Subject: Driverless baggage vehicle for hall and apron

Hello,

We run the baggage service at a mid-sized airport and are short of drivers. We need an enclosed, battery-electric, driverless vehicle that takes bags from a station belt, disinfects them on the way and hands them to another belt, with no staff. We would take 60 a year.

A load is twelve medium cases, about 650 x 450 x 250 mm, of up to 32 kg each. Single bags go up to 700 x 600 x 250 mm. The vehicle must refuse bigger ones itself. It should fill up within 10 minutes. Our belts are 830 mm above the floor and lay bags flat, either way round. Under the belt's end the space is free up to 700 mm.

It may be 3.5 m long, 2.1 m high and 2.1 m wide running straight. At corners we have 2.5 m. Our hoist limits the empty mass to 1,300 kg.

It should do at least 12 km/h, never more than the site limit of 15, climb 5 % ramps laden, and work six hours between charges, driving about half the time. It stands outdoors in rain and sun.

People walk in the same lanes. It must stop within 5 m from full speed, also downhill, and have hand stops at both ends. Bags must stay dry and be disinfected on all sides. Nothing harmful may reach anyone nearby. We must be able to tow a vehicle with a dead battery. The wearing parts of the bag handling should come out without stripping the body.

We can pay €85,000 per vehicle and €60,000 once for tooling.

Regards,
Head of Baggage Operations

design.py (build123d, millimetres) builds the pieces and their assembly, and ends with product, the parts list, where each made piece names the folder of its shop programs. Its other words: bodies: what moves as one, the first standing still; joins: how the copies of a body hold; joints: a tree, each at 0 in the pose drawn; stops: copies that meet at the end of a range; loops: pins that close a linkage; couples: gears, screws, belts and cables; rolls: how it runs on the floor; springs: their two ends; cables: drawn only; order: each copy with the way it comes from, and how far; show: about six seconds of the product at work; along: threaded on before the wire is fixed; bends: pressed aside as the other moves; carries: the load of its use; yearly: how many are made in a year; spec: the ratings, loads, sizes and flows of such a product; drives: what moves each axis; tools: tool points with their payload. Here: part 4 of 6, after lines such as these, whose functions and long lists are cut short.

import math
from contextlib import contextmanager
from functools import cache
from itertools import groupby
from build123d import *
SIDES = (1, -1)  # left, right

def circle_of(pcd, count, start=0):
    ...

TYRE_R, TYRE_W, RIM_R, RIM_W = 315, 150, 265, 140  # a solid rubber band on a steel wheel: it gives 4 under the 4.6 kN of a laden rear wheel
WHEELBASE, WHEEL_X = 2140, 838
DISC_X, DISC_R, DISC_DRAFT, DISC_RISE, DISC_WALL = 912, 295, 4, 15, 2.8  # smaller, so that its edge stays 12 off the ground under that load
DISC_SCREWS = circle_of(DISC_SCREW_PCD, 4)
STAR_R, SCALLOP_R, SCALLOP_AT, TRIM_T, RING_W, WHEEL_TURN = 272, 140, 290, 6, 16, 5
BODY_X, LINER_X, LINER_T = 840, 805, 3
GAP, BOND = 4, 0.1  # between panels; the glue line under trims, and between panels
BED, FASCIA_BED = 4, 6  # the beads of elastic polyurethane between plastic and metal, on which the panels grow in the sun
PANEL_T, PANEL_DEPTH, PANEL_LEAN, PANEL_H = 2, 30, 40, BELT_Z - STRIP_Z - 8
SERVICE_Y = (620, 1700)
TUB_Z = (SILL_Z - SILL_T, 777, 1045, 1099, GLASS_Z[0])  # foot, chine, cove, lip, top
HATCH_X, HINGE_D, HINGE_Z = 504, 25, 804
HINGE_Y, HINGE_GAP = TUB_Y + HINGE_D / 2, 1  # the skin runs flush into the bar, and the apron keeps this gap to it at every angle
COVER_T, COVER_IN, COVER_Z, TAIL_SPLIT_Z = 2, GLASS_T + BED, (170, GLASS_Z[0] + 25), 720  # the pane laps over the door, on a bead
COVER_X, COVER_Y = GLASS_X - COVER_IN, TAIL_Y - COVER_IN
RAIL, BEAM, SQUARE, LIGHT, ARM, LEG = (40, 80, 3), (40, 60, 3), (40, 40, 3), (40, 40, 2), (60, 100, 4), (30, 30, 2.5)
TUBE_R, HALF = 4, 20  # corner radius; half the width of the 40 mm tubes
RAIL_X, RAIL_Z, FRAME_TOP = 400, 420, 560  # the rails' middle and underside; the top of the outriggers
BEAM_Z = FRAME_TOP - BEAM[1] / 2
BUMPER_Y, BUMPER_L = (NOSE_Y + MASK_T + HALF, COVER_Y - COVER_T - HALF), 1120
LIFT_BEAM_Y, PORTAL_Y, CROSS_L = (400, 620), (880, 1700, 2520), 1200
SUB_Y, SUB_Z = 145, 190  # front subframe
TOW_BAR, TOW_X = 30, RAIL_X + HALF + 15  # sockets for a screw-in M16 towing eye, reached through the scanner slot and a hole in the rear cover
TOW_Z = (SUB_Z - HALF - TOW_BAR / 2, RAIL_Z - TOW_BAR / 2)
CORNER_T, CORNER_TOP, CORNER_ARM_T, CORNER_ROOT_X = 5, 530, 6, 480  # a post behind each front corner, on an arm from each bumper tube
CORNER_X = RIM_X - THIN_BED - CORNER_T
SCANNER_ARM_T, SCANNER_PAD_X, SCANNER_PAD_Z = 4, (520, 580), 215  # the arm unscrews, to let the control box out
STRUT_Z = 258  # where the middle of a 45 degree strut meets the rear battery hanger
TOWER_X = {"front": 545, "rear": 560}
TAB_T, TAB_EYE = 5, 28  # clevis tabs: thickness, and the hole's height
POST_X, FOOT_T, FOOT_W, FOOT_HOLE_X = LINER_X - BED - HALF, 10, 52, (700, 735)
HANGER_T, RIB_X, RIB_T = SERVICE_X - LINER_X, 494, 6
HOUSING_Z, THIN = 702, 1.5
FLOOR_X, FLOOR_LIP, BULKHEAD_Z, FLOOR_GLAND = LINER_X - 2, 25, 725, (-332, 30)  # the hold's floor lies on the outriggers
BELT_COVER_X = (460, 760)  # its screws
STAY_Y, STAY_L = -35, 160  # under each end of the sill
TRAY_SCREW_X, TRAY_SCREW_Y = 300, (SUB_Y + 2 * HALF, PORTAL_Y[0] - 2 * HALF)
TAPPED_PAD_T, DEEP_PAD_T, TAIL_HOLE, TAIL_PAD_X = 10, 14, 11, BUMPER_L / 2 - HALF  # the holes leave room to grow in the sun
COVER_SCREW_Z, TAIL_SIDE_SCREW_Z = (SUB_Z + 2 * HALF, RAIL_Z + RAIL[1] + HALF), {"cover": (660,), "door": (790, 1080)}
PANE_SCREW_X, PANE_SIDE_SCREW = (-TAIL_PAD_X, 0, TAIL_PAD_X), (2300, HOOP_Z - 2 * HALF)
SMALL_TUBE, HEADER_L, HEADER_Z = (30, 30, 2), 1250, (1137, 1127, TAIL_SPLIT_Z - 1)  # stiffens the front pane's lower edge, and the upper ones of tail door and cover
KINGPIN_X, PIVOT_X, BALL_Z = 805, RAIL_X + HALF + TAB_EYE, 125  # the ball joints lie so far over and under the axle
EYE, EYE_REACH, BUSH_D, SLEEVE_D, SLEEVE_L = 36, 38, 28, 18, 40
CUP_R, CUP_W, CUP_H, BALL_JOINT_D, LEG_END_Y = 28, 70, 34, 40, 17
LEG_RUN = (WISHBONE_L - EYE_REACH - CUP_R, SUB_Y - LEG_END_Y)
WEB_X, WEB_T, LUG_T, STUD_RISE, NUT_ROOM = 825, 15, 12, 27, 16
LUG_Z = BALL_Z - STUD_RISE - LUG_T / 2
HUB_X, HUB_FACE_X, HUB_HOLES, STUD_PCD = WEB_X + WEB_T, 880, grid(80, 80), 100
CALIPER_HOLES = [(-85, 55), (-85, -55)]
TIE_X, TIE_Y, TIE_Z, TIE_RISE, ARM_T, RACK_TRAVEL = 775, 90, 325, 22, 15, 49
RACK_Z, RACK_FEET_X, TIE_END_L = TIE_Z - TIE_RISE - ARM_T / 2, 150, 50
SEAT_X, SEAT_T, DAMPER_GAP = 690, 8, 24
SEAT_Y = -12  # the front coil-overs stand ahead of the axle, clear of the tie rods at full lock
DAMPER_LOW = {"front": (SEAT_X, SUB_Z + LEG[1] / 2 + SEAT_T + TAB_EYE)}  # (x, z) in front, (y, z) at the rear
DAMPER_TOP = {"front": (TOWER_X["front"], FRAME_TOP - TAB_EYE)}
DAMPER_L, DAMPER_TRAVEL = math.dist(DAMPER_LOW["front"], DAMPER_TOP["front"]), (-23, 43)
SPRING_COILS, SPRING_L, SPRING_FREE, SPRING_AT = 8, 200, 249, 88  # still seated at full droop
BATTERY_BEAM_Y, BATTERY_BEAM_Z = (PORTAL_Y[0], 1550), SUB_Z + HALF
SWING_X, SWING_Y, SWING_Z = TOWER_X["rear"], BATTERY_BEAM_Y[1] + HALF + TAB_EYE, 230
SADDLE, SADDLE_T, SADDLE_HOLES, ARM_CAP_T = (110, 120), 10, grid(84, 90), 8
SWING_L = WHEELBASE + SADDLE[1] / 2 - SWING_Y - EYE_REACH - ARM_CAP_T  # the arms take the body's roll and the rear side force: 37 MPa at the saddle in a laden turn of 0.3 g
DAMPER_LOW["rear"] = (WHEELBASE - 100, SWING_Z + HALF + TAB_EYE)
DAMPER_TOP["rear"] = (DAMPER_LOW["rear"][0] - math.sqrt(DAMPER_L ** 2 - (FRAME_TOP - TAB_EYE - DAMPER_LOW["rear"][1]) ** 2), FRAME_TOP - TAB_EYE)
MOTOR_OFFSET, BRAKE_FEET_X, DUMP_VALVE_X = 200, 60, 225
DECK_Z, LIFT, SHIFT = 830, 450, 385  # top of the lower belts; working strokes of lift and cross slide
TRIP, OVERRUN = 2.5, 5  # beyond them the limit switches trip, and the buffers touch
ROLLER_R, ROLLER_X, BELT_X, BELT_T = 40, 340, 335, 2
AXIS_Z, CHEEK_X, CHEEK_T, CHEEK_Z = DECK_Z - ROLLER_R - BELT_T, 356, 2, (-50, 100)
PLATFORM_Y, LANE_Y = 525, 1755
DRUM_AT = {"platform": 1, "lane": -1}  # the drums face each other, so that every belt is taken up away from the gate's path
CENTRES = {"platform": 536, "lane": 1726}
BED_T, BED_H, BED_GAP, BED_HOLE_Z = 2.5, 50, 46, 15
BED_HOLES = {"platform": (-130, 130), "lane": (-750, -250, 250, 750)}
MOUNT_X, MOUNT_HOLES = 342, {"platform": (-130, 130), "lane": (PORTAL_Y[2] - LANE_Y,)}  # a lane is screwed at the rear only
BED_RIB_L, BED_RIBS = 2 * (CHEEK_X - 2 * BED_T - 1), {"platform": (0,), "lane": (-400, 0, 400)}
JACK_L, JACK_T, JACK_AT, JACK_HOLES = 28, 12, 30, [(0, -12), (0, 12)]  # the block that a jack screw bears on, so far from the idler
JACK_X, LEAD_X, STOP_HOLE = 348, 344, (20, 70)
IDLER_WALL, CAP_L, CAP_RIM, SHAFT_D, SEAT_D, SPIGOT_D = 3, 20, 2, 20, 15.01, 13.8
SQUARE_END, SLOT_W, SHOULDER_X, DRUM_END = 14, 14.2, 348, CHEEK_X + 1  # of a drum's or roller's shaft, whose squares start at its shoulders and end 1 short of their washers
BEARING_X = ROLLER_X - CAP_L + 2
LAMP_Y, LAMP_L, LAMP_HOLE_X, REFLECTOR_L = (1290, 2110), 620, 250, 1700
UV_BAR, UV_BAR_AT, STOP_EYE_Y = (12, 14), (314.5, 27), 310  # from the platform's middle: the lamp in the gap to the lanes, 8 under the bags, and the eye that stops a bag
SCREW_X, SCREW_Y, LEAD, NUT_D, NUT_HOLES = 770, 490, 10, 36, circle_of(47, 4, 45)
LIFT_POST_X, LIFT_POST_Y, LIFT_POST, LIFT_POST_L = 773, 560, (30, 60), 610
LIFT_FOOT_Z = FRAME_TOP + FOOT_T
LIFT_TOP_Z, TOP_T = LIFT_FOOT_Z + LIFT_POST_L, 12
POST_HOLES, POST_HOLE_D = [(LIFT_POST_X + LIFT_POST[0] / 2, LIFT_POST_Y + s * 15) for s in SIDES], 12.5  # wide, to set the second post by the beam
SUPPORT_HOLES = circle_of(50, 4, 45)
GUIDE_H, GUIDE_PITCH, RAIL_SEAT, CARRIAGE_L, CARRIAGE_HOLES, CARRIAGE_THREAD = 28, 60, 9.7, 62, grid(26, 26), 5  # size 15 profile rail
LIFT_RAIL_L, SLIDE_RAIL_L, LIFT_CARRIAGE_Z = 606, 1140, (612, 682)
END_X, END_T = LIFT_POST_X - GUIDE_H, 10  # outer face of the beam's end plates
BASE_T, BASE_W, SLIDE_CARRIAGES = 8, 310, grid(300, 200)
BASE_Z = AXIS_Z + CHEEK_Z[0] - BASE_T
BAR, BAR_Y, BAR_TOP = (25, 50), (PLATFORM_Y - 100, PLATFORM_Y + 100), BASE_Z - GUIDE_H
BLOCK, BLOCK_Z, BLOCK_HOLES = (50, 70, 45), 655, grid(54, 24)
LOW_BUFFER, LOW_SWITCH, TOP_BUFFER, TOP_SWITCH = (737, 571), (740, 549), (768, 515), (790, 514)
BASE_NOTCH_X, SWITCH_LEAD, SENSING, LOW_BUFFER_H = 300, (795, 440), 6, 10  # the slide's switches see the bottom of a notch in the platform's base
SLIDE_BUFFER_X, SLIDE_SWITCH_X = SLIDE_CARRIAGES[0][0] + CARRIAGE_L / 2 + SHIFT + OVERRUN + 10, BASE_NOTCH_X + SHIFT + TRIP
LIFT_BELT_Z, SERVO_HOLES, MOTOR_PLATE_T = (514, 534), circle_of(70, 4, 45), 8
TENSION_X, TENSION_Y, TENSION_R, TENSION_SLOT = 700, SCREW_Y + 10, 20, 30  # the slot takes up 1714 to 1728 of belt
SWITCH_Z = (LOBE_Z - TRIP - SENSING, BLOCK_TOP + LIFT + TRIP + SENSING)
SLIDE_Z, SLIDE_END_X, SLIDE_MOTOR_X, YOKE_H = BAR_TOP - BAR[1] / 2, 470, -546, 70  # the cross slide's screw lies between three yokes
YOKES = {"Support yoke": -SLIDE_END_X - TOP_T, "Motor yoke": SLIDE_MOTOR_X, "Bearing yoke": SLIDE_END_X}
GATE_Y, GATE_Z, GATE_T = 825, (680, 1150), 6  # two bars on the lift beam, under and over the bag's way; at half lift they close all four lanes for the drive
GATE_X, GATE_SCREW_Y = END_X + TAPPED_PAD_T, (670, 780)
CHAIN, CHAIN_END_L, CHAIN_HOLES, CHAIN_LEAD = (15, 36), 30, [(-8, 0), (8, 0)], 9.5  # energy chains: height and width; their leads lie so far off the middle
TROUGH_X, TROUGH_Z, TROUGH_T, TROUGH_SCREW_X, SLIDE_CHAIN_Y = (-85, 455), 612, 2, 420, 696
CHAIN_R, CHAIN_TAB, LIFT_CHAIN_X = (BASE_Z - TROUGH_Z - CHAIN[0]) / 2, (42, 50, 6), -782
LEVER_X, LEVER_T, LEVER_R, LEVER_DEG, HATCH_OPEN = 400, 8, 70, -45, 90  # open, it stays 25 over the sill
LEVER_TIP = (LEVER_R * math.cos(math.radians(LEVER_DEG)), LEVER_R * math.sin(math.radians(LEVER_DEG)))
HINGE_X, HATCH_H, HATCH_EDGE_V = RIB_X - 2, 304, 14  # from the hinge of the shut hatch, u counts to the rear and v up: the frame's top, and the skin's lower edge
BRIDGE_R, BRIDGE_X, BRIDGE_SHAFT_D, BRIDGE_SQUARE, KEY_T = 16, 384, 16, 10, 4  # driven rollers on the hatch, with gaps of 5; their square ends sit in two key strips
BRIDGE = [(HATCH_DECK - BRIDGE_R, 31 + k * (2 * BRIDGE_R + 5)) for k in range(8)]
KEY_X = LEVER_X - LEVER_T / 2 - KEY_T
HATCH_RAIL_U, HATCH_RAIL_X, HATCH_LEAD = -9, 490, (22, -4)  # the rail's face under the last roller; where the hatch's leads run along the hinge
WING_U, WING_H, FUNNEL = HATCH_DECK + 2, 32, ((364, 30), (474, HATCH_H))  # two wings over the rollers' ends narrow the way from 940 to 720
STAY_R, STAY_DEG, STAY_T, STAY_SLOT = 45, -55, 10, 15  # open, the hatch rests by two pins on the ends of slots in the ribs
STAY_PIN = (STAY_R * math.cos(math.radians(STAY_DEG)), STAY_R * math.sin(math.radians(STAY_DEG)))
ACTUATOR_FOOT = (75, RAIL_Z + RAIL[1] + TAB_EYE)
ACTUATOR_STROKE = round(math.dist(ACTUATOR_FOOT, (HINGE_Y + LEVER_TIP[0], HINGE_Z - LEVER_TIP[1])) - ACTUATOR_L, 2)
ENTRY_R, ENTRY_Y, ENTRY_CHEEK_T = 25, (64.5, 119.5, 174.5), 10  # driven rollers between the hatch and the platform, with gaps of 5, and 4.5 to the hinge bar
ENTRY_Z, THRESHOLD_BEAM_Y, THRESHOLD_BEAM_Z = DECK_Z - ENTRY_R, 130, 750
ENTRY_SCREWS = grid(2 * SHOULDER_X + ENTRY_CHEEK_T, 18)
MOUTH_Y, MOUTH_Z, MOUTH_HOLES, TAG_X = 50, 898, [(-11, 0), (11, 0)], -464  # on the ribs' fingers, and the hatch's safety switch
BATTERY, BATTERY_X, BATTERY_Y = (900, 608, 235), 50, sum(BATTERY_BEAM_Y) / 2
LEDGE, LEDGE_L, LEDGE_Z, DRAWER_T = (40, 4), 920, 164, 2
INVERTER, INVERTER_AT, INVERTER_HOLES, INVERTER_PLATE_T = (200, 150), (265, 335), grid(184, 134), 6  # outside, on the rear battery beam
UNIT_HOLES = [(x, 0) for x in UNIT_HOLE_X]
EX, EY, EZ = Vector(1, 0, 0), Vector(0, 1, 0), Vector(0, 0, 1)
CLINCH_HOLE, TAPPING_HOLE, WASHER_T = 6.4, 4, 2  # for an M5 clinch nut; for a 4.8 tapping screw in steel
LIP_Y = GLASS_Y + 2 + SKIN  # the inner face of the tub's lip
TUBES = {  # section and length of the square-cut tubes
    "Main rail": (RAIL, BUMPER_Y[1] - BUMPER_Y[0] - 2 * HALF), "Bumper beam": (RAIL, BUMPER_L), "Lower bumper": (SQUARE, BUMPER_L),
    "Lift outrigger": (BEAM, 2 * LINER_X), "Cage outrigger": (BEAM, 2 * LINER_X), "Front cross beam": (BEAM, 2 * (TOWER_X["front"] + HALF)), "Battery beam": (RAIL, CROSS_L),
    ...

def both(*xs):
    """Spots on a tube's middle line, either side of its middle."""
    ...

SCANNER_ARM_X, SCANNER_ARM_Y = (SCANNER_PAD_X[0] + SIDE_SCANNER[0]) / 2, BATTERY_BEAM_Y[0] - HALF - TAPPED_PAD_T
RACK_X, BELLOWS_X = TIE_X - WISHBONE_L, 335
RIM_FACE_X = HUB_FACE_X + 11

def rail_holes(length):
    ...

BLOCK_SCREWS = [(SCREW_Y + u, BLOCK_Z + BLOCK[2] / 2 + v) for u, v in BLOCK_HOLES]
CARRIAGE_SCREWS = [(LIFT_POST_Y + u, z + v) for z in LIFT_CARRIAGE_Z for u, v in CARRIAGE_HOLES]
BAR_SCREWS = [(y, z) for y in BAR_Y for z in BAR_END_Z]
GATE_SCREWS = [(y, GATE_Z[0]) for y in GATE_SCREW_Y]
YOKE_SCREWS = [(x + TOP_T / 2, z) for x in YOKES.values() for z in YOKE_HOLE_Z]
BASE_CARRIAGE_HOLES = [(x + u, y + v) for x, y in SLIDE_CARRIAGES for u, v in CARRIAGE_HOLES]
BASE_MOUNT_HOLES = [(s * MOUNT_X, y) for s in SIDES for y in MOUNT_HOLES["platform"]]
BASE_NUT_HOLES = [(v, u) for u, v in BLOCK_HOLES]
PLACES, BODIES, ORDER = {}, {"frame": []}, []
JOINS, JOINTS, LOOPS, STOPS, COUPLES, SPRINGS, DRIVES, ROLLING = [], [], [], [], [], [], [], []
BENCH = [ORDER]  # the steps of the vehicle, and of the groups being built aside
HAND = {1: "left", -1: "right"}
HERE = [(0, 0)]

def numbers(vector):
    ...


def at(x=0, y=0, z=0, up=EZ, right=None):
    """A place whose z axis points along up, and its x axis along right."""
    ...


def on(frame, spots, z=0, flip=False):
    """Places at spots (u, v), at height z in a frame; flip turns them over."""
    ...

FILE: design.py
def side_view(s, x, t):
    """The place on side s for a plate drawn in side view, its inner face at x."""
    return at(x if s > 0 else -x - t, up=EX)


def lengthwise(s, x, y, z):
    """The place on side s for a profile whose y points outward."""
    return at(s * x, y, z, right=-s * EY)


def copy(name, place, body):
    PLACES.setdefault(name, []).append(place)
    BODIES.setdefault(body, []).append(f"{name}-{len(PLACES[name])}")
    return BODIES[body][-1]


def step(copies, way, travel):
    """way: the side from which they come, or a list of moves from their place outward."""
    BENCH[-1].append({"put": copies} | ({"path": [numbers(move) for move in way]} if isinstance(way, list) else {"from": numbers(Vector(way).normalized()), "travel": travel}))


def put(name, places, way=None, body="frame", travel=60):
    """One step. The copies come along their own z axis, unless a way is given. Gives their names, or the one name."""
    several = isinstance(places, list)
    copies = [copy(name, place, body) for place in (places if several else [places])]
    step(list(copies), way or Plane(PLACES[name][-1]).z_dir, travel)
    return copies if several else copies[0]


def also(name, place, body="frame"):
    """A further part of the unit that was put last."""
    BENCH[-1][-1]["put"].append(copy(name, place, body))
    return BODIES[body][-1]


@contextmanager
def aside(group, way, travel=300):
    BENCH.append([])
    yield
    steps = BENCH.pop()
    ORDER.append({"group": group, "steps": steps})
    step([f"@{group}"], way, travel)


def join(kind, these, those):
    JOINS.extend([a, b, kind] for a in ([these] if isinstance(these, str) else these) for b in ([those] if isinstance(those, str) else those))


def screws(kind, d, length, places, body="frame", travel=2, lock="thread lock"):
    """All come with a locking patch; where they clamp plastic, which thread lock would crack, it is of nylon."""
    return put(f"{kind} M{d}x{length}, {lock}", places, body=body, travel=length + travel)


def joint(name, kind, base, moves, point, axis, span=None, **more):
    JOINTS.append({"name": name, "type": kind, "on": base, "moves": moves, "at": numbers(point), "axis": numbers(axis)} | ({"range": span} if span else {}) | more)


def drive(name, by, rated, peak, speed, brake=False):
    DRIVES.append({"joint": name, "by": by, "rated": rated, "peak": peak, "speed": speed, "brake": brake})


def clevis(point, axis, away, gap, base, body="frame"):
    """Two tabs welded on base, either side of point."""
    join("weld", put("Clevis tab", [at(*(Vector(point) + axis * (s * (gap + TAB_T) / 2)), axis, away.cross(axis)) for s in SIDES], away, body), base)


def pin(point, axis, gap, body="frame", nut_way=None, bolt_way=None):
    """An M12 bolt through a clevis, its head toward axis."""
    half = axis * (gap / 2 + TAB_T)
    length = 70 if gap == SLEEVE_L else 50
    put(f"Hex bolt M12x{length}", at(*(Vector(point) + half), axis), bolt_way, body, length + 8)
    put("Lock nut", at(*(Vector(point) - half), -axis), nut_way, body, 22)


def pivot(s, v, z):
    return Vector(s * PIVOT_X, v * SUB_Y, z)


def damper_ends(end, s):
    return [Vector(s * u, SEAT_Y, z) if end == "front" else Vector(s * SWING_X, u, z) for u, z in (DAMPER_LOW[end], DAMPER_TOP[end])]


def from_within(d, length, places):
    """Screws that go in through a box tube's access holes."""
    screws("Cap screw", d, length, places, travel=BEAM[1])


def on_washers(length, places, body="frame", lock="thread lock"):
    put("Large washer", places, body=body, travel=10)
    screws("Button screw", 8, length, [place * Pos(0, 0, WASHER_T) for place in places], body, lock=lock)


def on_tube(name, place, wall=LIGHT[2], way=None):
    put(name, place, way)
    from_within(4, 12, on(place, UNIT_HOLES, -wall, flip=True))


def lay(name, places, on_what, body="frame"):
    """A bead of adhesive, gunned where it lies."""
    beads = [copy(name, place, body) for place in places]
    BENCH[-1].append({"put": list(beads), "in_place": "poured"})
    for bead, under in zip(beads, on_what):
        join("glue", bead, under)
    return beads


def through_wall(head, back, place, wall=COVER_T, way=None):
    put(head, place)
    put(back, place * Location((0, 0, -wall), (180, 0, 0)), way, travel=100)


SCANNER_PADS = {s: [at(s * x, SCANNER_ARM_Y, SCANNER_PAD_Z, -EY) for x in SCANNER_PAD_X] for s in SIDES}
INVERTER_FRAME = at(INVERTER_AT[0], BATTERY_BEAM_Y[1] + HALF, INVERTER_AT[1], EY, -EX)
LIFT_CHAIN_ENDS = (at(LIFT_CHAIN_X, LIFT_BEAM_Y[1] + HALF, FRAME_TOP + CHAIN_TAB[1] / 2, EY, EZ),  # on the frame, and on the gate's arm
                   at(LIFT_CHAIN_X, LIFT_BEAM_Y[1] + HALF + CHAIN[0] + 2 * CHAIN_R, GATE_Z[0], -EY, EZ))
SLIDE_CHAIN_ENDS = (at(CHAIN_END_L / 2, SLIDE_CHAIN_Y, TROUGH_Z), at(CHAIN_END_L / 2, SLIDE_CHAIN_Y, BASE_Z, -EZ))  # in the trough, and under the platform


def lower_frame():
    """Gives the members that other parts are bonded to."""
    middle, under, member = RAIL_Z + RAIL[1] / 2, (SUB_Z + HALF + RAIL_Z) / 2, {}
    rails = dict(zip(SIDES, put("Main rail", [at(s * RAIL_X, sum(BUMPER_Y) / 2, middle, right=EY) for s in SIDES])))
    for name, ys in (("Front cross beam", (-SUB_Y, SUB_Y)), ("Lift outrigger", LIFT_BEAM_Y), ("Cage outrigger", PORTAL_Y)):
        member |= zip(ys, put(name, [at(0, y, BEAM_Z) for y in ys]))
        join("weld", [member[y] for y in ys], list(rails.values()))
    posts, sub_rails = {}, {}
    for s in SIDES:
        posts[s] = put("Subframe post", [at(s * RAIL_X, y, under, EX, EZ) for y in (-SUB_Y, SUB_Y)], -EZ)
        sub_rails[s] = put("Subframe rail", at(s * RAIL_X, BUMPER_Y[0] + HALF + TUBES["Subframe rail"][1] / 2, SUB_Z, right=EY), -EZ)
        join("weld", posts[s], [rails[s], sub_rails[s]])
    join("weld", put("Rack beam", at(0, SUB_Y, RACK_Z), EY), [posts[s][1] for s in SIDES])
    ties = put("Subframe tie", [at(0, s * SUB_Y, SUB_Z) for s in SIDES], -EZ)
    join("weld", ties, list(sub_rails.values()))
    tray_pads = lambda y: put("Tapped pad", on(at(0, y), both(TRAY_SCREW_X), SUB_Z - HALF, flip=True))
    join("weld", tray_pads(TRAY_SCREW_Y[0]), ties[0])
    for y, way, tow_z in zip(BUMPER_Y, (-EY, EY), TOW_Z):
        member[y] = [put("Bumper beam", at(0, y, middle, right=-way.Y * EX), way), put("Lower bumper", at(0, y, SUB_Z), way)]
        join("weld", member[y][0], list(rails.values()))
        join("weld", put("Tow socket", at(TOW_X, y, tow_z, EY), -EZ), member[y][tow_z < SUB_Z])
        join("weld", put("Scanner plate", at(0, y, SUB_Z + HALF, right=-way.Y * EX)), member[y][1])
    for s in SIDES:
        levels = (RAIL_Z + RAIL[1] + CORNER_ARM_T / 2, SUB_Z - HALF - CORNER_ARM_T / 2)
        arms = put("Corner arm", [at(0, BUMPER_Y[0], z, s * EZ, s * EX) for z in levels], -EY)
        member["corner", s] = put("Corner post", side_view(s, CORNER_X, CORNER_T), s * EX)
        for arm, beam in zip(arms, member[BUMPER_Y[0]]):
            join("weld", arm, [beam, member["corner", s]])
    join("weld", member[BUMPER_Y[0]][1], list(sub_rails.values()))
    join("weld", put("Subframe post", [at(s * RAIL_X, BUMPER_Y[1], under, EX, EZ) for s in SIDES], EY), member[BUMPER_Y[1]])
    for z, beam in zip(COVER_SCREW_Z, member[BUMPER_Y[1]][::-1]):
        join("weld", put("Tapped pad", [at(s * TAIL_PAD_X, COVER_Y - COVER_T, z, EY) for s in SIDES]), beam)
    for y, s in zip(BATTERY_BEAM_Y, SIDES):
        hangers = put("Battery hanger", [at(x * RAIL_X, y, RAIL_Z - TUBES["Battery hanger"][1] / 2, EX, EZ) for x in SIDES], -EZ)
        beam = put("Battery beam", at(0, y, BATTERY_BEAM_Z), -EZ)
        for hanger, rail in zip(hangers, rails.values()):
            join("weld", hanger, [rail, beam])
        join("weld", put("Battery ledge", at(BATTERY_X, y + s * HALF, LEDGE_Z, right=s * EX), s * EY), beam)
        if s > 0:
            join("weld", tray_pads(TRAY_SCREW_Y[1]), beam)
            join("weld", put("Tapped pad", SCANNER_PADS[1] + SCANNER_PADS[-1]), beam)
        join("weld", put("Box pad", at(-RAIL_X - HALF, y, 0, -EX, -EY)), hangers[1])
    for s, hanger in zip(SIDES, hangers):
        rise = (RAIL_Z - STRUT_Z) / 2
        join("weld", put("Hanger strut", at(s * RAIL_X, BATTERY_BEAM_Y[1] + HALF + rise, STRUT_Z + rise, -EX, EY + EZ), EY - EZ), [hanger, beam, rails[s]])
    join("weld", put("Inverter plate", INVERTER_FRAME), [hangers[0], beam])
    join("weld", put("Chain tab", LIFT_CHAIN_ENDS[0], EZ), member[LIFT_BEAM_Y[1]])
    join("weld", put("Lift motor plate", at(0, SCREW_Y, FRAME_TOP - BEAM[1] - MOTOR_PLATE_T), -EZ), [member[y] for y in LIFT_BEAM_Y])
    ribs = put("Nose rib", [side_view(s, RIB_X, RIB_T) for s in SIDES], EZ)
    member["sill"], member["threshold"] = put("Sill beam", at(), EZ - EY), put("Threshold beam", at(0, THRESHOLD_BEAM_Y, THRESHOLD_BEAM_Z), EY)
    join("weld", ribs, [member[key] for key in (-SUB_Y, SUB_Y, LIFT_BEAM_Y[0], "sill", "threshold")])
    for s in SIDES:
        member["rib", s], member["stay", s] = ribs[s < 0], put("Sill stay", lengthwise(s, LINER_X - BED, STAY_Y, HOUSING_Z), s * EX)
        join("weld", member["stay", s], member["sill"])
        for end, y, bearers, axis in (("front", 0, (-SUB_Y, SUB_Y), EY), ("rear", sum(PORTAL_Y[1:]) / 2, PORTAL_Y[1:], EX)):
            tower = member[end, s] = put(f"{end.title()} tower", at(s * TOWER_X[end], y, FRAME_TOP + BEAM[1] / 2, right=EY), s * EX)
            join("weld", tower, [member[key] for key in bearers])
            clevis(damper_ends(end, s)[1], axis, -EZ, DAMPER_GAP, tower)
        for v in SIDES:
            clevis(pivot(s, v, TYRE_R - BALL_Z), EY, s * EX, SLEEVE_L, sub_rails[s])
            clevis(pivot(s, v, TYRE_R + BALL_Z), EY, s * EX, SLEEVE_L, rails[s])
        clevis((s * SWING_X, SWING_Y, SWING_Z), EX, EY, SLEEVE_L, beam)
        join("weld", put(f"{HAND[s].title()} lift foot", at(z=FRAME_TOP + FOOT_T / 2)), [member[y] for y in LIFT_BEAM_Y])
        for y in SERVICE_Y:
            join("weld", put("Panel hanger", at(s * LINER_X, y, 0, s * EX, s * EY)), member[y])
    clevis(ACTUATOR_ENDS[0], EX, EZ, DAMPER_GAP, rails[-1])
    return member


def pivot_eye(place, on_what, body):
    eye = put("Eye block", place, Plane(place).x_dir * -1, body)
    join("weld", on_what, eye)
    return eye, place


def bush_eyes(eyes, body):
    """The polyurethane goes in when the arm is welded and its coat is cured."""
    for eye, place in eyes:
        for turn in (0, 180):
            join("press", put("Pivot bush", place * Rot(turn, 0, 0), body=body), eye)
        put("Pivot sleeve", place)


def wishbone(s, level, body):
    """level -1 is the lower one; the ball joint's stud points to the axle."""
    z = TYRE_R + level * BALL_Z
    cup = put("Ball cup", at(s * KINGPIN_X, 0, z, level * EZ, s * EX), body=body)
    legs, eyes = [], []
    for v in SIDES:
        middle = (s * (KINGPIN_X - CUP_R - LEG_RUN[0] / 2), v * (SUB_Y + LEG_END_Y) / 2, z)
        legs.append(put("Wishbone leg", at(*middle, -s * v * EZ, Vector(s * LEG_RUN[0], -v * LEG_RUN[1])), EZ, body))
        join("weld", legs[-1], cup)
        eyes.append(pivot_eye(at(*pivot(s, v, z), EY, s * EX), legs[-1], body))
    if level < 0:
        bridge = put("Spring bridge", at(s * SEAT_X, 0, z + LEG[1] / 2, right=s * EX), body=body)
        join("weld", bridge, legs)
        clevis(damper_ends("front", s)[0], EY, EZ, DAMPER_GAP, bridge, body)
    bush_eyes(eyes, body)
    ball = at(s * KINGPIN_X, 0, z, -level * EZ)
    join("press", put("Ball joint", ball, level * EZ, body, 80), cup)
    also("Ball joint stud", ball, f"{HAND[s]} knuckle")


def arm_range(hinge, end):
    """How far an arm about hinge drops and rises until its damper stops it."""
    a, b = math.dist(hinge, DAMPER_TOP[end]), math.dist(hinge, DAMPER_LOW[end])
    angle = lambda length: math.degrees(math.acos((a * a + b * b - length * length) / (2 * a * b)))
    return [round(angle(DAMPER_L) - angle(DAMPER_L + change), 2) for change in DAMPER_TRAVEL[::-1]]


def coil_over(end, s, arm, way):
    name, axis, (low, top) = f"{HAND[s]} {end} damper", EY if end == "front" else EX * s, damper_ends(end, s)
    along = (top - low).normalized()
    place = at(*low, along, axis.cross(along))
    with aside(name, way):
        ends = [put("Damper body", place, body=name), also("Damper rod", place, f"{name} rod")]
        spring = put(f"{end.title()} coil spring", place * Pos(0, 0, SPRING_AT), -along, name, 320)
        put("Spring collar", place, -along, name, 130)
    pin(low, axis, DAMPER_GAP, arm)
    joint(f"{name} eye", "hinge", "frame", f"{name} rod", top, axis)
    joint(name, "slide", f"{name} rod", name, low, -along, list(DAMPER_TRAVEL))
    LOOPS.append({"between": [name, arm], "at": numbers(low), "axis": numbers(axis)})
    STOPS.extend({"joint": name, "at": limit, "between": ends} for limit in DAMPER_TRAVEL)
    SPRINGS.append({"copy": spring, "from": [name, numbers(low + along * SPRING_AT)], "to": [f"{name} rod", numbers(low + along * (SPRING_AT + SPRING_L))]})


def hub_frame(s, y):
    """z counts outward from the vehicle's middle."""
    return at(0, y, TYRE_R, s * EX, EY)


def wheel_frame(s, y):
    return at(0, y, TYRE_R, s * EX, s * EY) * Rot(0, 0, s * WHEEL_TURN)


def brake(s, y, carrier, wheel):
    put("Brake disc", wheel_frame(s, y), body=wheel)
    put("Brake caliper", hub_frame(s, y), -EY, carrier, 100)
    screws("Cap screw", 10, 25, on(hub_frame(s, y), CALIPER_HOLES, WEB_X, flip=True), carrier)


def road_wheel(s, end):
    y, name = (0, f"{HAND[s]} front wheel") if end == "front" else (WHEELBASE, f"{HAND[s]} rear wheel")
    frame = wheel_frame(s, y)
    put("Wheel rim", frame, body=name, travel=200)
    ROLLING.append([name, also("Tyre", frame * Pos(0, 0, WHEEL_X), name)])
    put("Wheel nut", on(frame, circle_of(STUD_PCD, 4), RIM_FACE_X), body=name)
    disc = put("Wheel disc", frame * Pos(0, 0, DISC_X), body=name)
    screws("Button screw", 6, 12, on(frame, DISC_SCREWS, DISC_X + DISC_WALL + BOND), name, lock="nylon patch")
    join("glue", [put(trim, frame * Pos(0, 0, DISC_X + DISC_RISE), body=name) for trim in ("Wheel star", "Wheel ring")], disc)
    joint(name, "hinge", f"{HAND[s]} knuckle" if end == "front" else "swing frame", name, (s * HUB_FACE_X, y, TYRE_R), EX)


def front_corner(s):
    lower, upper, knuckle, rod, wheel = (f"{HAND[s]} {part}" for part in ("lower wishbone", "upper wishbone", "knuckle", "tie rod", "front wheel"))
    hub, span = hub_frame(s, 0), arm_range((PIVOT_X, SUB_Z), "front")
    with aside(lower, s * EX):
        wishbone(s, -1, lower)
    coil_over("front", s, lower, Vector(s, 0, 0.25))
    pin(damper_ends("front", s)[1], EY, DAMPER_GAP)
    with aside(knuckle, [EZ * 32, EX * (s * 450)]):
        web = put("Knuckle web", hub * Pos(0, 0, WEB_X), body=knuckle)
        lugs = put("Knuckle lug", [at(s * KINGPIN_X, 0, TYRE_R + v * LUG_Z, v * EZ, s * EX) for v in SIDES], -s * EX, knuckle)
        join("weld", lugs + [put(f"{HAND[s].title()} steering arm", at(s * KINGPIN_X, 0, RACK_Z - ARM_T / 2), -s * EX, knuckle)], web)
        put("Hub bearing", hub, body=knuckle)
        also("Hub", wheel_frame(s, 0), wheel)
        screws("Cap screw", 10, 25, on(hub, HUB_HOLES, WEB_X, flip=True), knuckle)
    with aside(upper, [EZ * 32, EX * (s * 450)]):
        wishbone(s, 1, upper)
    for level, arm in ((-1, lower), (1, upper)):
        put("Lock nut", at(s * KINGPIN_X, 0, TYRE_R + level * (LUG_Z - LUG_T / 2), -level * EZ), [EZ * (level * -20), EY * -130, EX * (s * 200)], knuckle)
        for v in SIDES:
            pin(pivot(s, v, TYRE_R + level * BALL_Z), v * EY, SLEEVE_L)
        joint(arm, "hinge", "frame", arm, pivot(s, 0, TYRE_R + level * BALL_Z), -s * EY, span)
    with aside(rod, [EZ * 45, EX * (s * 25), EY * 150]):
        put("Tie rod", at(s * (TIE_X + RACK_X) / 2, TIE_Y, TIE_Z, s * EX), body=rod)
        for x, way, body, nut, end in ((RACK_X, -s * EX, "rack", "Left-hand jam nut", "Inner tie rod"), (TIE_X, s * EX, knuckle, "Jam nut", "Tie rod")):
            ball = at(s * x, TIE_Y, TIE_Z, -EZ, -way)
            put(nut, at(*(ball.position - way * TIE_END_L), -way), way, rod)
            put(f"{end} end", ball, way, rod)
            also(f"{end} stud", ball, body)
    for x, body in ((RACK_X, "rack"), (TIE_X, knuckle)):
        put("Lock nut", at(s * x, TIE_Y, RACK_Z - ARM_T / 2, -EZ), body=body, travel=20)
    brake(s, 0, knuckle, wheel)
    joint(knuckle, "ball", lower, knuckle, (s * KINGPIN_X, 0, SUB_Z), EZ)
    joint(rod, "ball", "rack", rod, (s * RACK_X, TIE_Y, TIE_Z), EX)
    LOOPS.append({"between": [upper, knuckle], "at": [s * KINGPIN_X, 0, TYRE_R + BALL_Z], "type": "ball"})
    LOOPS.append({"between": [rod, knuckle], "at": [s * TIE_X, TIE_Y, TIE_Z], "type": "ball"})


def steering_and_brake_units():
    place = at(0, TIE_Y, RACK_Z)
    gear = [put("Steering gear", place, [EY * -10, EZ * 60, EX * 1300]), also("Steering rack", place, "rack")]
    from_within(10, 20, on(at(0, SUB_Y - HALF, RACK_Z, EY), both(RACK_FEET_X), SQUARE[2]))
    joint("steering", "slide", "frame", "rack", place.position, EX, [-RACK_TRAVEL, RACK_TRAVEL])
    STOPS.extend({"joint": "steering", "at": s * RACK_TRAVEL, "between": gear} for s in SIDES)
    drive("steering", gear, 5000, 8000, 37)
    put("Brake actuator", at(0, -SUB_Y - HALF, BEAM_Z, -EY), [EY * -20, EZ * 30, EY * -300])
    from_within(8, 16, on(at(0, -SUB_Y - HALF, BEAM_Z, EY), both(BRAKE_FEET_X), BEAM[2]))


def rear_suspension():
    body = "swing frame"
    with aside("rear axle", -EZ, 450):
        tie, eyes = put("Swing tie", at(0, PORTAL_Y[1], SWING_Z), body=body), []
        for s in SIDES:
            front = at(s * SWING_X, SWING_Y + EYE_REACH + ARM_CAP_T, SWING_Z + HALF - ARM[1] / 2, -EY)
            arm, cap = put("Swing arm", at(*(front.position + EY * SWING_L / 2), right=EY), s * EX, body), put("Swing arm cap", front, body=body)
            join("weld", arm, [tie, cap, put("Axle saddle", at(s * SWING_X, WHEELBASE, SWING_Z + HALF), body=body)])
            eyes.append(pivot_eye(at(s * SWING_X, SWING_Y, SWING_Z, EX, EY), cap, body))
            clevis(damper_ends("rear", s)[0], EX, EZ, DAMPER_GAP, arm, body)
        bush_eyes(eyes, body)
        axle = put("Rear axle", at(0, WHEELBASE, TYRE_R), body=body, travel=150)
        also("Traction motor", at(40, WHEELBASE - MOTOR_OFFSET, TYRE_R, EX), body)
        for s in SIDES:
            # one motor turns both wheels through the differential, and each is listed with half its torque
            drive(f"{HAND[s]} rear wheel", [axle, also("Half shaft", wheel_frame(s, WHEELBASE), f"{HAND[s]} rear wheel")], 225, 500, 756, brake=True)
        for s in SIDES:
            screws("Cap screw", 10, 25, on(at(s * SWING_X, WHEELBASE, SWING_Z + HALF), SADDLE_HOLES, flip=True), body)
            brake(s, WHEELBASE, body, f"{HAND[s]} rear wheel")
            coil_over("rear", s, body, EZ - EY)
    for s in SIDES:
        pin((s * SWING_X, SWING_Y, SWING_Z), s * EX, SLEEVE_L)
        pin(damper_ends("rear", s)[1], s * EX, DAMPER_GAP, nut_way=[EX * (s * -60), EZ * -560])
    joint(body, "hinge", "frame", body, (0, SWING_Y, SWING_Z), EX, arm_range((SWING_Y, SWING_Z), "rear"))


def conveyor(kind, name, frame, body, eye_side):
    """Built aside: bed, first side, rollers, then the belt from the open side."""
    half, end, title, outer = CENTRES[kind] / 2, DRUM_AT[kind], kind.title(), CHEEK_X + CHEEK_T
    side = {s: frame * at(up=s * EX, right=EY) for s in SIDES}  # z counts outward, and y up on the left
    wall = lambda s, spots, z, flip=False: on(side[s], [(y, s * v) for y, v in spots], z, flip)
    bed_holes, drum, idler, drum_y = [(y, BED_HOLE_Z) for y in BED_HOLES[kind]], f"{name} drum", f"{name} idler", end * half
    stop_hole, entry_hole = ([(s * (half + STOP_HOLE[0]), STOP_HOLE[1])] for s in SIDES)
    eye_hole, eye_turn = (entry_hole, 0) if kind == "lane" else ([(STOP_EYE_Y, STOP_HOLE[1])], 90)
    drum_block = lambda s: put("Drum block", side[s] * Pos(drum_y, 0, CHEEK_X) * Rot(0, 0, 90 - 90 * end), -EX, body)

    def cheek_on(s):
        piece, place = ("Lane cheek", frame * at(right=s * EX)) if kind == "lane" else (f"{HAND[s].title()} platform cheek", frame)
        plate = put(piece, place, s * EX, body)
        join("press", put("Clinch nut", on(frame, [(s * MOUNT_X, y) for y in MOUNT_HOLES[kind]], CHEEK_Z[0] + CHEEK_T), body=body, travel=2), plate)
        screws("Button screw", 5, 8, wall(s, bed_holes, outer), body)
        put("Jack block", wall(s, [(end * JACK_AT - drum_y, 0)], CHEEK_X), EZ, body, 130)
        screws("Button screw", 5, 12, wall(s, [(end * JACK_AT - drum_y, z) for y, z in JACK_HOLES], outer), body)

    bed = put(f"{title} bed", frame * at(z=ROLLER_R, up=-EZ), EZ, body)
    join("glue", put("Bed rib", on(frame, [(0, y) for y in BED_RIBS[kind]], ROLLER_R - BED_T - SMALL_TUBE[1] / 2), -EZ, body), bed)
    for s in SIDES:
        join("press", put("Clinch nut", wall(s, bed_holes, CHEEK_X - BED_T, flip=True), body=body, travel=10), bed)
    cheek_on(1)
    drum_block(1)
    motor = [put("Drum motor", side[1] * Pos(drum_y, 0), -EX, body), also("Drum shell", side[1] * Pos(drum_y, 0), drum)]
    with aside(idler, -EX):
        shell = put("Idler tube", side[1] * Pos(-drum_y, 0), body=idler)
        shaft = put("Idler shaft", side[1] * Pos(-drum_y, 0), body=body, travel=750)
        for s in SIDES:
            seat = side[s] * Pos(-drum_y, 0, BEARING_X)
            race = put("Idler bearing outer", seat, body=idler)
            join("press", also("Idler bearing inner", seat, body), shaft)
            join("press", put("Idler cap", side[s] * Pos(-drum_y, 0, ROLLER_X - CAP_L) * Rot(180, 0, 0), s * EX, idler), [shell, race])
    belt = put(f"{title} belt", frame, -EX, body, 750)
    drum_block(-1)
    cheek_on(-1)
    for s in SIDES:
        screws("Button screw", 5, 10, wall(s, [(drum_y - end * JACK_AT, z) for y, z in JACK_HOLES], outer), body)
        on_washers(16, wall(s, [(drum_y, 0)], outer), body)
    screws("Hex bolt", 6, 35, on(frame * at(0, end * (JACK_AT - JACK_L / 2 - 35) - drum_y, up=-end * EY), both(JACK_X)), body)
    put("Photo eye", wall(eye_side, eye_hole, CHEEK_X, flip=True)[0] * Rot(0, 0, eye_turn), body=body)
    screws("Button screw", 5, 8, wall(eye_side, eye_hole, outer), body)
    if kind == "lane":
        stop = put("End stop", frame * Pos(0, *stop_hole[0]), EZ, body)
        for s in SIDES:
            join("press", put("Clinch nut", wall(s, stop_hole, CHEEK_X - PANEL_T, flip=True), body=body, travel=10), stop)
            screws("Button screw", 5, 8, wall(s, stop_hole, outer), body)
    else:
        put("UV bar", frame * Pos(0, *UV_BAR_AT), EY, body)
        for s in SIDES:
            screws("Button screw", 4, 8, wall(s, [UV_BAR_AT], outer), body)
    joint(f"{name} belt", "hinge", body, drum, frame.position + EY * drum_y, -EX)
    joint(idler, "hinge", body, idler, frame.position - EY * drum_y, -EX)
    COUPLES.append({"follows": idler, "drive": f"{name} belt", "between": [shell, motor[1]], "belt": belt})
    drive(f"{name} belt", motor, 16, 32, 410, brake=True)  # 0.64 N m through the drum's own 30:1 gear, at 85%


def guide(name, seat, length, stands, body, moving):
    """A profile rail with its carriages at stands; they are pushed along for the screws that they cover."""
    put(f"{name} rail", seat, body=body)
    carriages = [also(f"{name} carriage", seat * Pos(x, 0), moving) for x in stands]
    covered = [spot for spot in rail_holes(length) if any(abs(spot[0] - x) < CARRIAGE_L / 2 + 4 for x in stands)]
    for spots in ([spot for spot in rail_holes(length) if spot not in covered], covered):
        screws("Cap screw", 4, 16, on(seat, spots, RAIL_SEAT), body)
    BENCH[-1][-1]["aside"] = {runner: numbers(Plane(seat).x_dir * 3 * GUIDE_PITCH) for runner in carriages}
    return carriages


def floating_bearing(place, plate, screw, fixed, turning):
    join("press", put("Screw bearing outer", place, body=fixed), plate)  # a push fit, in which the ring slides as the aluminium grows more than the screw
    join("press", also("Screw bearing inner", place, turning), screw)


def cross_slide():
    """The lift beam's two bars, with the screw drive between them and the platform on top."""
    beam, moving, turning = "lift beam", "platform", "slide screw"
    along = lambda x: at(x, PLATFORM_Y, SLIDE_Z, EX)
    support, nut_at, base = along(-SLIDE_END_X), at(-BLOCK[2] / 2, PLATFORM_Y, SLIDE_Z, EX, -EZ), at(0, PLATFORM_Y, BASE_Z)
    screw, nut = put("Slide screw", support, body=turning), also("Slide nut", nut_at, moving)
    put("Slide nut block", nut_at, body=moving, travel=530)
    screws("Cap screw", 6, 20, on(nut_at, NUT_HOLES, -10, flip=True), moving)
    put("Screw support", support, -EX, beam)
    also("Screw support sleeve", support, turning)
    put("Support yoke", along(YOKES["Support yoke"]), -EX, beam)
    screws("Cap screw", 5, 25, on(support, SUPPORT_HOLES, 15), beam)
    floating_bearing(along(SLIDE_END_X + 3), put("Bearing yoke", along(SLIDE_END_X), body=beam), screw, beam, turning)
    coupling = put("Shaft coupling", along(SLIDE_MOTOR_X + 31), -EX, turning)
    put("Motor yoke", along(SLIDE_MOTOR_X), -EX, beam)
    flange_at = along(SLIDE_MOTOR_X) * Rot(0, 0, 180)
    motor = [put("Slide motor", flange_at, -EX, beam), also("Slide motor shaft", flange_at, turning)]
    screws("Cap screw", 5, 20, on(flange_at, SERVO_HOLES, TOP_T), beam)
    join("clamp", coupling, [screw, motor[1]])
    for y, way in zip(BAR_Y, (-EY, EY)):
        bar, face = at(0, y, BAR_TOP), at(0, y + way.Y * BAR[0] / 2, SLIDE_Z, way)
        put("Slide bar", bar, way, beam)
        screws("Cap screw", 6, 40, on(face, YOKE_SCREWS), beam)
        carriages = guide("Slide", bar, SLIDE_RAIL_L, [s * SLIDE_CARRIAGES[0][0] for s in SIDES], beam, moving)
        buffers = put("Slide buffer", on(bar, both(SLIDE_BUFFER_X)), body=beam)
    STOPS.extend({"joint": "cross slide", "at": s * (SHIFT + OVERRUN), "between": pair} for s, *pair in zip(SIDES, carriages, buffers))
    put("Limit switch", on(bar, both(SLIDE_SWITCH_X), GUIDE_H - 2), body=beam)
    put("Switch nut", on(bar, both(SLIDE_SWITCH_X)), body=beam)
    put("Chain trough", at(), EY, beam)
    screws("Button screw", 5, 12, on(face, [(TROUGH_SCREW_X, 0)], TROUGH_T), beam)
    put("Junction box", face * Pos(0, 0, TROUGH_T), body=beam)
    screws("Cap screw", 4, 35, on(face, UNIT_HOLES, -BAR[0], flip=True), beam)
    put("Platform base", base, body=moving)
    screws("Cap screw", 4, 12, on(base, BASE_CARRIAGE_HOLES, BASE_T), moving)
    screws("Cap screw", 6, 20, on(base, BASE_NUT_HOLES, BASE_T), moving)
    for place, body, wall, length in zip(SLIDE_CHAIN_ENDS, (beam, moving), (TROUGH_T, BASE_T), (10, 16)):
        put("Slide chain end", place, body=body, travel=30)
        screws("Cap screw", 4, length, on(place, CHAIN_HOLES, -wall, flip=True), body)
    with aside("platform conveyor", EZ, 500):
        conveyor("platform", "platform", at(0, PLATFORM_Y, AXIS_Z), moving, -1)
    screws("Cap screw", 5, 14, on(base, BASE_MOUNT_HOLES, flip=True), moving)
    joint("cross slide", "slide", beam, moving, (0, PLATFORM_Y, BAR_TOP), EX, [-SHIFT - OVERRUN, SHIFT + OVERRUN])
    joint(turning, "hinge", beam, turning, support.position, EX)
    COUPLES.append({"follows": turning, "drive": "cross slide", "ratio": -360 / LEAD, "between": [screw, nut], "unit": True})
    drive("cross slide", motor, 350, 1000, 300)


def uv_lamp(place):
    put("UV lamp batten", place)
    also("UV lamp tube", place)


def lift_chain_end(place, body):
    put("Lift chain end", place, body=body, travel=30)
    screws("Cap screw", 4, 14, on(place, CHAIN_HOLES, -CHAIN_TAB[2], flip=True), body)


def gate():
    beam = "lift beam"
    with aside("gate", EY):
        bars = put("Gate bar", [at(0, GATE_Y, z) for z in GATE_Z], EY, beam)
        for s in SIDES:
            side = put("Gate side", side_view(s, GATE_X, GATE_T), s * EX, beam)
            join("weld", side, bars + put("Tapped pad", [at(s * END_X, y, z, -s * EX) for y, z in GATE_SCREWS], body=beam))
        join("weld", put("Chain tab", LIFT_CHAIN_ENDS[1], -EX, beam), side)
        lift_chain_end(LIFT_CHAIN_ENDS[1], beam)
    for s in SIDES:
        screws("Cap screw", 8, 20, [at(s * (END_X - END_T), y, z, -s * EX) for y, z in GATE_SCREWS], beam)

def lift():
    beam, flange_at = "lift beam", at(0, SCREW_Y, FRAME_TOP - BEAM[1] - MOTOR_PLATE_T)
    lift_chain_end(LIFT_CHAIN_ENDS[0], "frame")
    with aside("lift motor", -EZ, 100):
        motor = [put("Lift motor", flange_at), also("Lift motor shaft", flange_at, "lift rotor")]
        small = put("Lift motor pulley", at(0, SCREW_Y, LIFT_BELT_Z[0]), body="lift rotor")
        join("clamp", small, motor[1])
    screws("Cap screw", 5, 16, on(flange_at, SERVO_HOLES, MOTOR_PLATE_T))
    joint("lift", "slide", "frame", beam, (END_X, LIFT_POST_Y, BAR_TOP), EZ, [-OVERRUN, LIFT + OVERRUN])
    joint("lift rotor", "hinge", "frame", "lift rotor", flange_at.position, EZ)
    drive("lift", motor, 2000, 5000, 150, brake=True)
    for s, belt_z in zip(SIDES, LIFT_BELT_Z):
        name, foot, plate = f"{HAND[s]} lift screw", at(s * SCREW_X, SCREW_Y, LIFT_FOOT_Z), at(s * (END_X - END_T), up=-s * EX)
        seat = at(s * LIFT_POST_X, LIFT_POST_Y, LIFT_FOOT_Z + LIFT_POST_L / 2, -s * EX, EZ)
        plan = lambda spots, z, flip=False: on(at(), [(s * x, y) for x, y in spots], z, flip)
        inner_face = lambda spots: on(plate, [(y, -s * z) for y, z in spots])
        put("Screw support", foot)
        also("Screw support sleeve", foot, name)
        screws("Cap screw", 5, 25, on(foot, SUPPORT_HOLES, 15))
        low = put("Lower lift buffer", plan([LOW_BUFFER], LIFT_FOOT_Z))
        with aside(f"{HAND[s]} lift post", EZ, 650):
            put("Lift post", seat)
            guide("Lift", seat, LIFT_RAIL_L, [z - seat.position.Z for z in LIFT_CARRIAGE_Z], "frame", beam)
        screws("Cap screw", 10, 30, plan(POST_HOLES, FRAME_TOP, flip=True))
        with aside(name, EZ, 700):
            nut_at = at(s * SCREW_X, SCREW_Y, BLOCK_Z, right=s * EX)
            screw, nut = put("Lift screw", foot, body=name), also("Lift nut", nut_at, beam)
            housing = put("Lift nut block", nut_at, body=beam, travel=560)
            screws("Cap screw", 6, 20, on(nut_at, NUT_HOLES, -10, flip=True), beam)
        large = put("Screw pulley", at(s * SCREW_X, SCREW_Y, belt_z, s * EZ), -EZ, name)
        join("clamp", screw, large)
        tensioner, tension_at = f"{HAND[s]} tension roller", at(s * TENSION_X, TENSION_Y, FRAME_TOP)
        put("Tension stud", tension_at, -EZ)
        roller = also("Tension roller", tension_at, tensioner)
        put("Tension nut", tension_at * Pos(0, 0, FOOT_T))
        belt = copy("Lift belt", at(0, SCREW_Y, belt_z, s * EZ, s * EX), "frame")
        BENCH[-1].append({"put": [belt], "in_place": "wound"})  # an endless belt, laid slack over its pulleys and then tensioned
        end = put("Beam end plate", side_view(s, END_X - END_T, END_T), -s * EX, beam)
        screws("Cap screw", 4, 14, inner_face(CARRIAGE_SCREWS), beam)
        screws("Cap screw", 6, 20, inner_face(BLOCK_SCREWS), beam)
        head = put("Lift head", at(0, 0, LIFT_TOP_Z + TOP_T / 2, s * EZ, s * EX), EZ)
        screws("Cap screw", 8, 25, plan(POST_HOLES, LIFT_TOP_Z + TOP_T))
        floating_bearing(at(s * SCREW_X, SCREW_Y, LIFT_TOP_Z + 3), head, screw, "frame", name)
        top = put("Upper lift buffer", plan([TOP_BUFFER], LIFT_TOP_Z, flip=True))
        STOPS.extend([{"joint": "lift", "at": -OVERRUN, "between": [end, *low]}, {"joint": "lift", "at": LIFT + OVERRUN, "between": [housing, *top]}])
        joint(name, "hinge", "frame", name, foot.position, EZ)
        joint(tensioner, "hinge", "frame", tensioner, tension_at.position, EZ)
        COUPLES.append({"follows": name, "drive": "lift", "ratio": -360 / LEAD, "between": [screw, nut], "unit": True})
        if s > 0:
            COUPLES.append({"follows": "lift rotor", "drive": name, "between": [small, large], "belt": belt})
        else:
            COUPLES.append({"follows": name, "drive": "lift rotor", "between": [large, small], "belt": belt})
        COUPLES.append({"follows": tensioner, "drive": name, "between": [roller, large], "belt": belt, "crossed": True})
    for spot, face, seat, way in zip((LOW_SWITCH, TOP_SWITCH), SWITCH_Z, (FRAME_TOP, LIFT_TOP_Z), (-EZ, EZ)):  # both on the right, beside the control box
        put("Limit switch", plan([spot], face, flip=way.Z > 0), way)
        put("Switch nut", plan([spot], seat, flip=True), travel=30)
    with aside("cross slide", EZ, 600):
        cross_slide()
    for s in SIDES:
        screws("Cap screw", 8, 25, on(at(s * END_X, up=s * EX), [(y, s * z) for y, z in BAR_SCREWS]), beam)
        with aside(f"{HAND[s]} belt cover", -EZ, 60):
            place = at(0, 0, FRAME_TOP - BEAM[1] - THIN / 2, s * EZ, s * EX)
            join("press", put("Belt cover", place), put("Lead grommet", on(place, [LOW_SWITCH, SWITCH_LEAD])))
        screws("Button screw", 4, 8, on(at(), [(s * x, y) for x in BELT_COVER_X for y in LIFT_BEAM_Y], FRAME_TOP - BEAM[1] - THIN, flip=True))
    gate()


ACTUATOR_ENDS = Vector(-LEVER_X, *ACTUATOR_FOOT), Vector(-LEVER_X, HINGE_Y + LEVER_TIP[0], HINGE_Z + LEVER_TIP[1])
ACTUATOR_FRAME = at(*ACTUATOR_ENDS[0], ACTUATOR_ENDS[1] - ACTUATOR_ENDS[0], (ACTUATOR_ENDS[1] - ACTUATOR_ENDS[0]).cross(EX))


def hatch_actuator():
    name, (foot, tip) = "hatch actuator", ACTUATOR_ENDS
    ends = [put("Hatch actuator", ACTUATOR_FRAME, EZ, name, 340), also("Hatch actuator rod", ACTUATOR_FRAME, f"{name} rod")]
    pin(foot, EX, DAMPER_GAP)
    joint(f"{name} eye", "hinge", "frame", name, foot, EX)
    joint(name, "slide", name, f"{name} rod", tip, Plane(ACTUATOR_FRAME).z_dir, [0, ACTUATOR_STROKE])
    LOOPS.append({"between": [f"{name} rod", "hatch"], "at": numbers(tip), "axis": numbers(EX)})
    STOPS.extend({"joint": name, "at": limit, "between": ends} for limit in (0, ACTUATOR_STROKE))
    drive(name, ends, 900, 1100, 20, brake=True)  # the hatch's weight asks 500 N of it; it has no brake but locks itself


HATCH_ROLLERS = [f"hatch roller {k + 1}" for k in range(len(BRIDGE))]


def on_hatch(x, u, v):
    return x, HINGE_Y + u, HINGE_Z + v


def hatch_rollers():
    """They slide in under the wings as one cassette."""
    key_strip = lambda s: put("Key strip", side_view(s, KEY_X, KEY_T) * Pos(HINGE_Y, HINGE_Z), -EX, "hatch")
    with aside("hatch rollers", EZ, 320):
        key_strip(1)
        for name, spot in zip(HATCH_ROLLERS, BRIDGE):
            place = at(*on_hatch(0, *spot), EX)
            drive(name, [put("Hatch roller motor", place, -EX, "hatch"), also("Hatch roller shell", place, name)], 0.6, 1.2, 1075)  # 0.025 N m through its own 30:1 gear, at 80%
            joint(name, "hinge", "hatch", name, place.position, -EX)
        key_strip(-1)
    for s in SIDES:
        screws("Button screw", 6, 20, [at(*on_hatch(s * (LEVER_X + LEVER_T / 2), *spot), s * EX) for spot in BRIDGE], "hatch")


def hatch(member):
    hinge, wing_at = at(*on_hatch(0, 0, 0)), at(*on_hatch(0, WING_U, 0), EY, -EX)
    hatch_actuator()
    for s in SIDES:
        join("press", put("Hatch bush", at(*on_hatch(s * RIB_X, 0, 0), s * EX), -s * EX), member["rib", s])
    with aside("hatch", EZ, 150):
        bar = put("Hinge bar", hinge, body="hatch")
        levers = [put("Hatch lever", at(*on_hatch(s * LEVER_X, 0, 0), EX), s * EX, "hatch", 110) for s in SIDES]
        arms = [put("Stay arm", side_view(s, HINGE_X - STAY_T, STAY_T) * Pos(HINGE_Y, HINGE_Z), s * EX, "hatch") for s in SIDES]
        rail = put("Hatch rail", at(*on_hatch(0, HATCH_RAIL_U - SMALL_TUBE[0] / 2, HATCH_H - SMALL_TUBE[1] / 2)), -EY, "hatch")
        join("weld", levers + arms, bar)
        for s, lever in zip(SIDES, levers):
            wing = put(f"{HAND[s].title()} hatch wing", wing_at, body="hatch")
            join("weld", [lever, wing], rail)
            join("weld", wing, lever)
        hatch_rollers()
        tag = at(TAG_X, HINGE_Y + WING_U + CHEEK_T, MOUTH_Z, EY, EZ)
        put("Hatch switch tag", tag, body="hatch")
        screws("Button screw", 5, 8, on(tag, MOUTH_HOLES, -CHEEK_T, flip=True), "hatch")
        beads = lay("Hatch bead", [hinge], [[bar, *levers]], "hatch") + lay("Hatch rail bead", [hinge], [rail], "hatch")
        skin = put("Hatch skin", at(), -EY, "hatch")
        join("glue", skin, [*beads, put("Hatch edge", at(0, LIP_Y, TUB_Z[-1] - GAP), EY + EZ, "hatch")])
    joint("hatch", "hinge", "frame", "hatch", hinge.position, EX, [0, HATCH_OPEN])
    for s in SIDES:
        pivot_screw, stay_pin = put("Hinge screw", [at(*on_hatch(s * HINGE_X, *spot), s * EX) for spot in (*HERE, STAY_PIN)], body="hatch")
        STOPS.append({"joint": "hatch", "at": HATCH_OPEN, "between": [stay_pin, member["rib", s]]})
    under_beam = [EZ * -50, EY * 160, EZ * 200]
    pin(ACTUATOR_ENDS[1], EX, DAMPER_GAP, "hatch actuator rod", [EX * -22, *under_beam], [EX * 58, *under_beam])
    for s, name, spots in ((1, "Photo eye", MOUTH_HOLES[:1]), (-1, "Hatch switch", MOUTH_HOLES)):
        finger = at(s * RIB_X, MOUTH_Y, MOUTH_Z, -s * EX, EZ)
        put(name, finger * Pos(*spots[0]) if s > 0 else finger, EY)
        screws("Button screw", 5, 12, on(finger, spots, -RIB_T, flip=True))


ENTRY_ROLLERS = [f"{which} entry roller" for which in ("front", "middle", "rear")]


def entry_rollers():
    on_tube("Junction box", at(0, THRESHOLD_BEAM_Y - HALF, THRESHOLD_BEAM_Z, -EY), way=EZ)
    with aside("entry rollers", EZ, 200):
        put("Entry cheek", side_view(1, SHOULDER_X, ENTRY_CHEEK_T))
        for name, y in zip(ENTRY_ROLLERS, ENTRY_Y):
            place = at(0, y, ENTRY_Z, EX)
            drive(name, [put("Entry roller motor", place, -EX), also("Entry roller shell", place, name)], 2.8, 5, 690)  # 0.08 N m through its own 42:1 gear
            joint(name, "hinge", "frame", name, place.position, -EX)
        put("Entry cheek", side_view(-1, SHOULDER_X, ENTRY_CHEEK_T), -EX)
        for s in SIDES:
            on_washers(16, [at(s * (SHOULDER_X + ENTRY_CHEEK_T), y, ENTRY_Z, s * EX) for y in ENTRY_Y])
    from_within(5, 12, on(at(0, THRESHOLD_BEAM_Y, THRESHOLD_BEAM_Z + HALF), ENTRY_SCREWS, -LIGHT[2], flip=True))


def floors(member):
    front = put("Front floor", at(z=FRAME_TOP), [EY * 400, EZ * 400])
    join("glue", front, [member[y] for y in (-SUB_Y, SUB_Y, *LIFT_BEAM_Y, PORTAL_Y[0])])
    through_wall("Cable gland", "Gland nut", at(*FLOOR_GLAND, FRAME_TOP + THIN), THIN)
    for s in SIDES:
        join("glue", put("Middle floor", at(0, sum(PORTAL_Y[:2]) / 2, FRAME_TOP, right=s * EX)), [member[y] for y in PORTAL_Y[:2]])
    join("glue", put("Drain tray", at(0, (sum(PORTAL_Y[1:]) + HALF + 1) / 2, FRAME_TOP), travel=100), [member[y] for y in PORTAL_Y[1:]])
    join("glue", put("Tail floor", at(0, PORTAL_Y[2] + HALF, FRAME_TOP)), member[PORTAL_Y[2]])


def pane_screw_places(side, rear):
    y, z = PANE_SIDE_SCREW
    return [at(x, rear, z, EY) for x in PANE_SCREW_X] + [at(s * side, y, z, s * EX) for s in SIDES]


def tail_side_places(s, x, *names):
    return [at(s * x, PORTAL_Y[2], z, s * EX) for name in names for z in TAIL_SIDE_SCREW_Z[name]]


def lane_with_lamps(level, s, ceiling):
    """Both slide in from the tail: their front ends pass under heads that stay in the crossbars, and only the rear screws clamp."""
    name, back, lane = f"{level} {HAND[s]} lane", at(s * SHIFT, 0, ceiling), at(s * SHIFT, LANE_Y, AXIS_Z + LIFT * (level == "upper"))
    feet = lambda y: [(v * MOUNT_X, y - LANE_Y) for v in SIDES]
    put("Tapping screw", on(back, [(0, PORTAL_Y[0])], -1.1, flip=True))
    with aside(f"{name} lamps", [EY * 40, EZ * -100]):
        put("Reflector", back * Pos(0, PORTAL_Y[1]))
        for y in LAMP_Y:
            uv_lamp(back * at(0, y, -1, -EZ, EY))
            screws("Cap screw", 4, 8, on(back, [(0, y + v * LAMP_HOLE_X) for v in SIDES]))
    put("Tapping screw", on(back, [(0, PORTAL_Y[2])], -1, flip=True))
    put("Mushroom nut", on(lane, feet(PORTAL_Y[0]), CHEEK_Z[0]))
    from_within(5, 8, on(lane, feet(PORTAL_Y[0]), CHEEK_Z[0] - LIGHT[2], flip=True))
    with aside(name, EY, 1900):
        conveyor("lane", name, lane, "frame", -s)
    from_within(5, 8, on(lane, feet(PORTAL_Y[2]), CHEEK_Z[0] - LIGHT[2], flip=True))
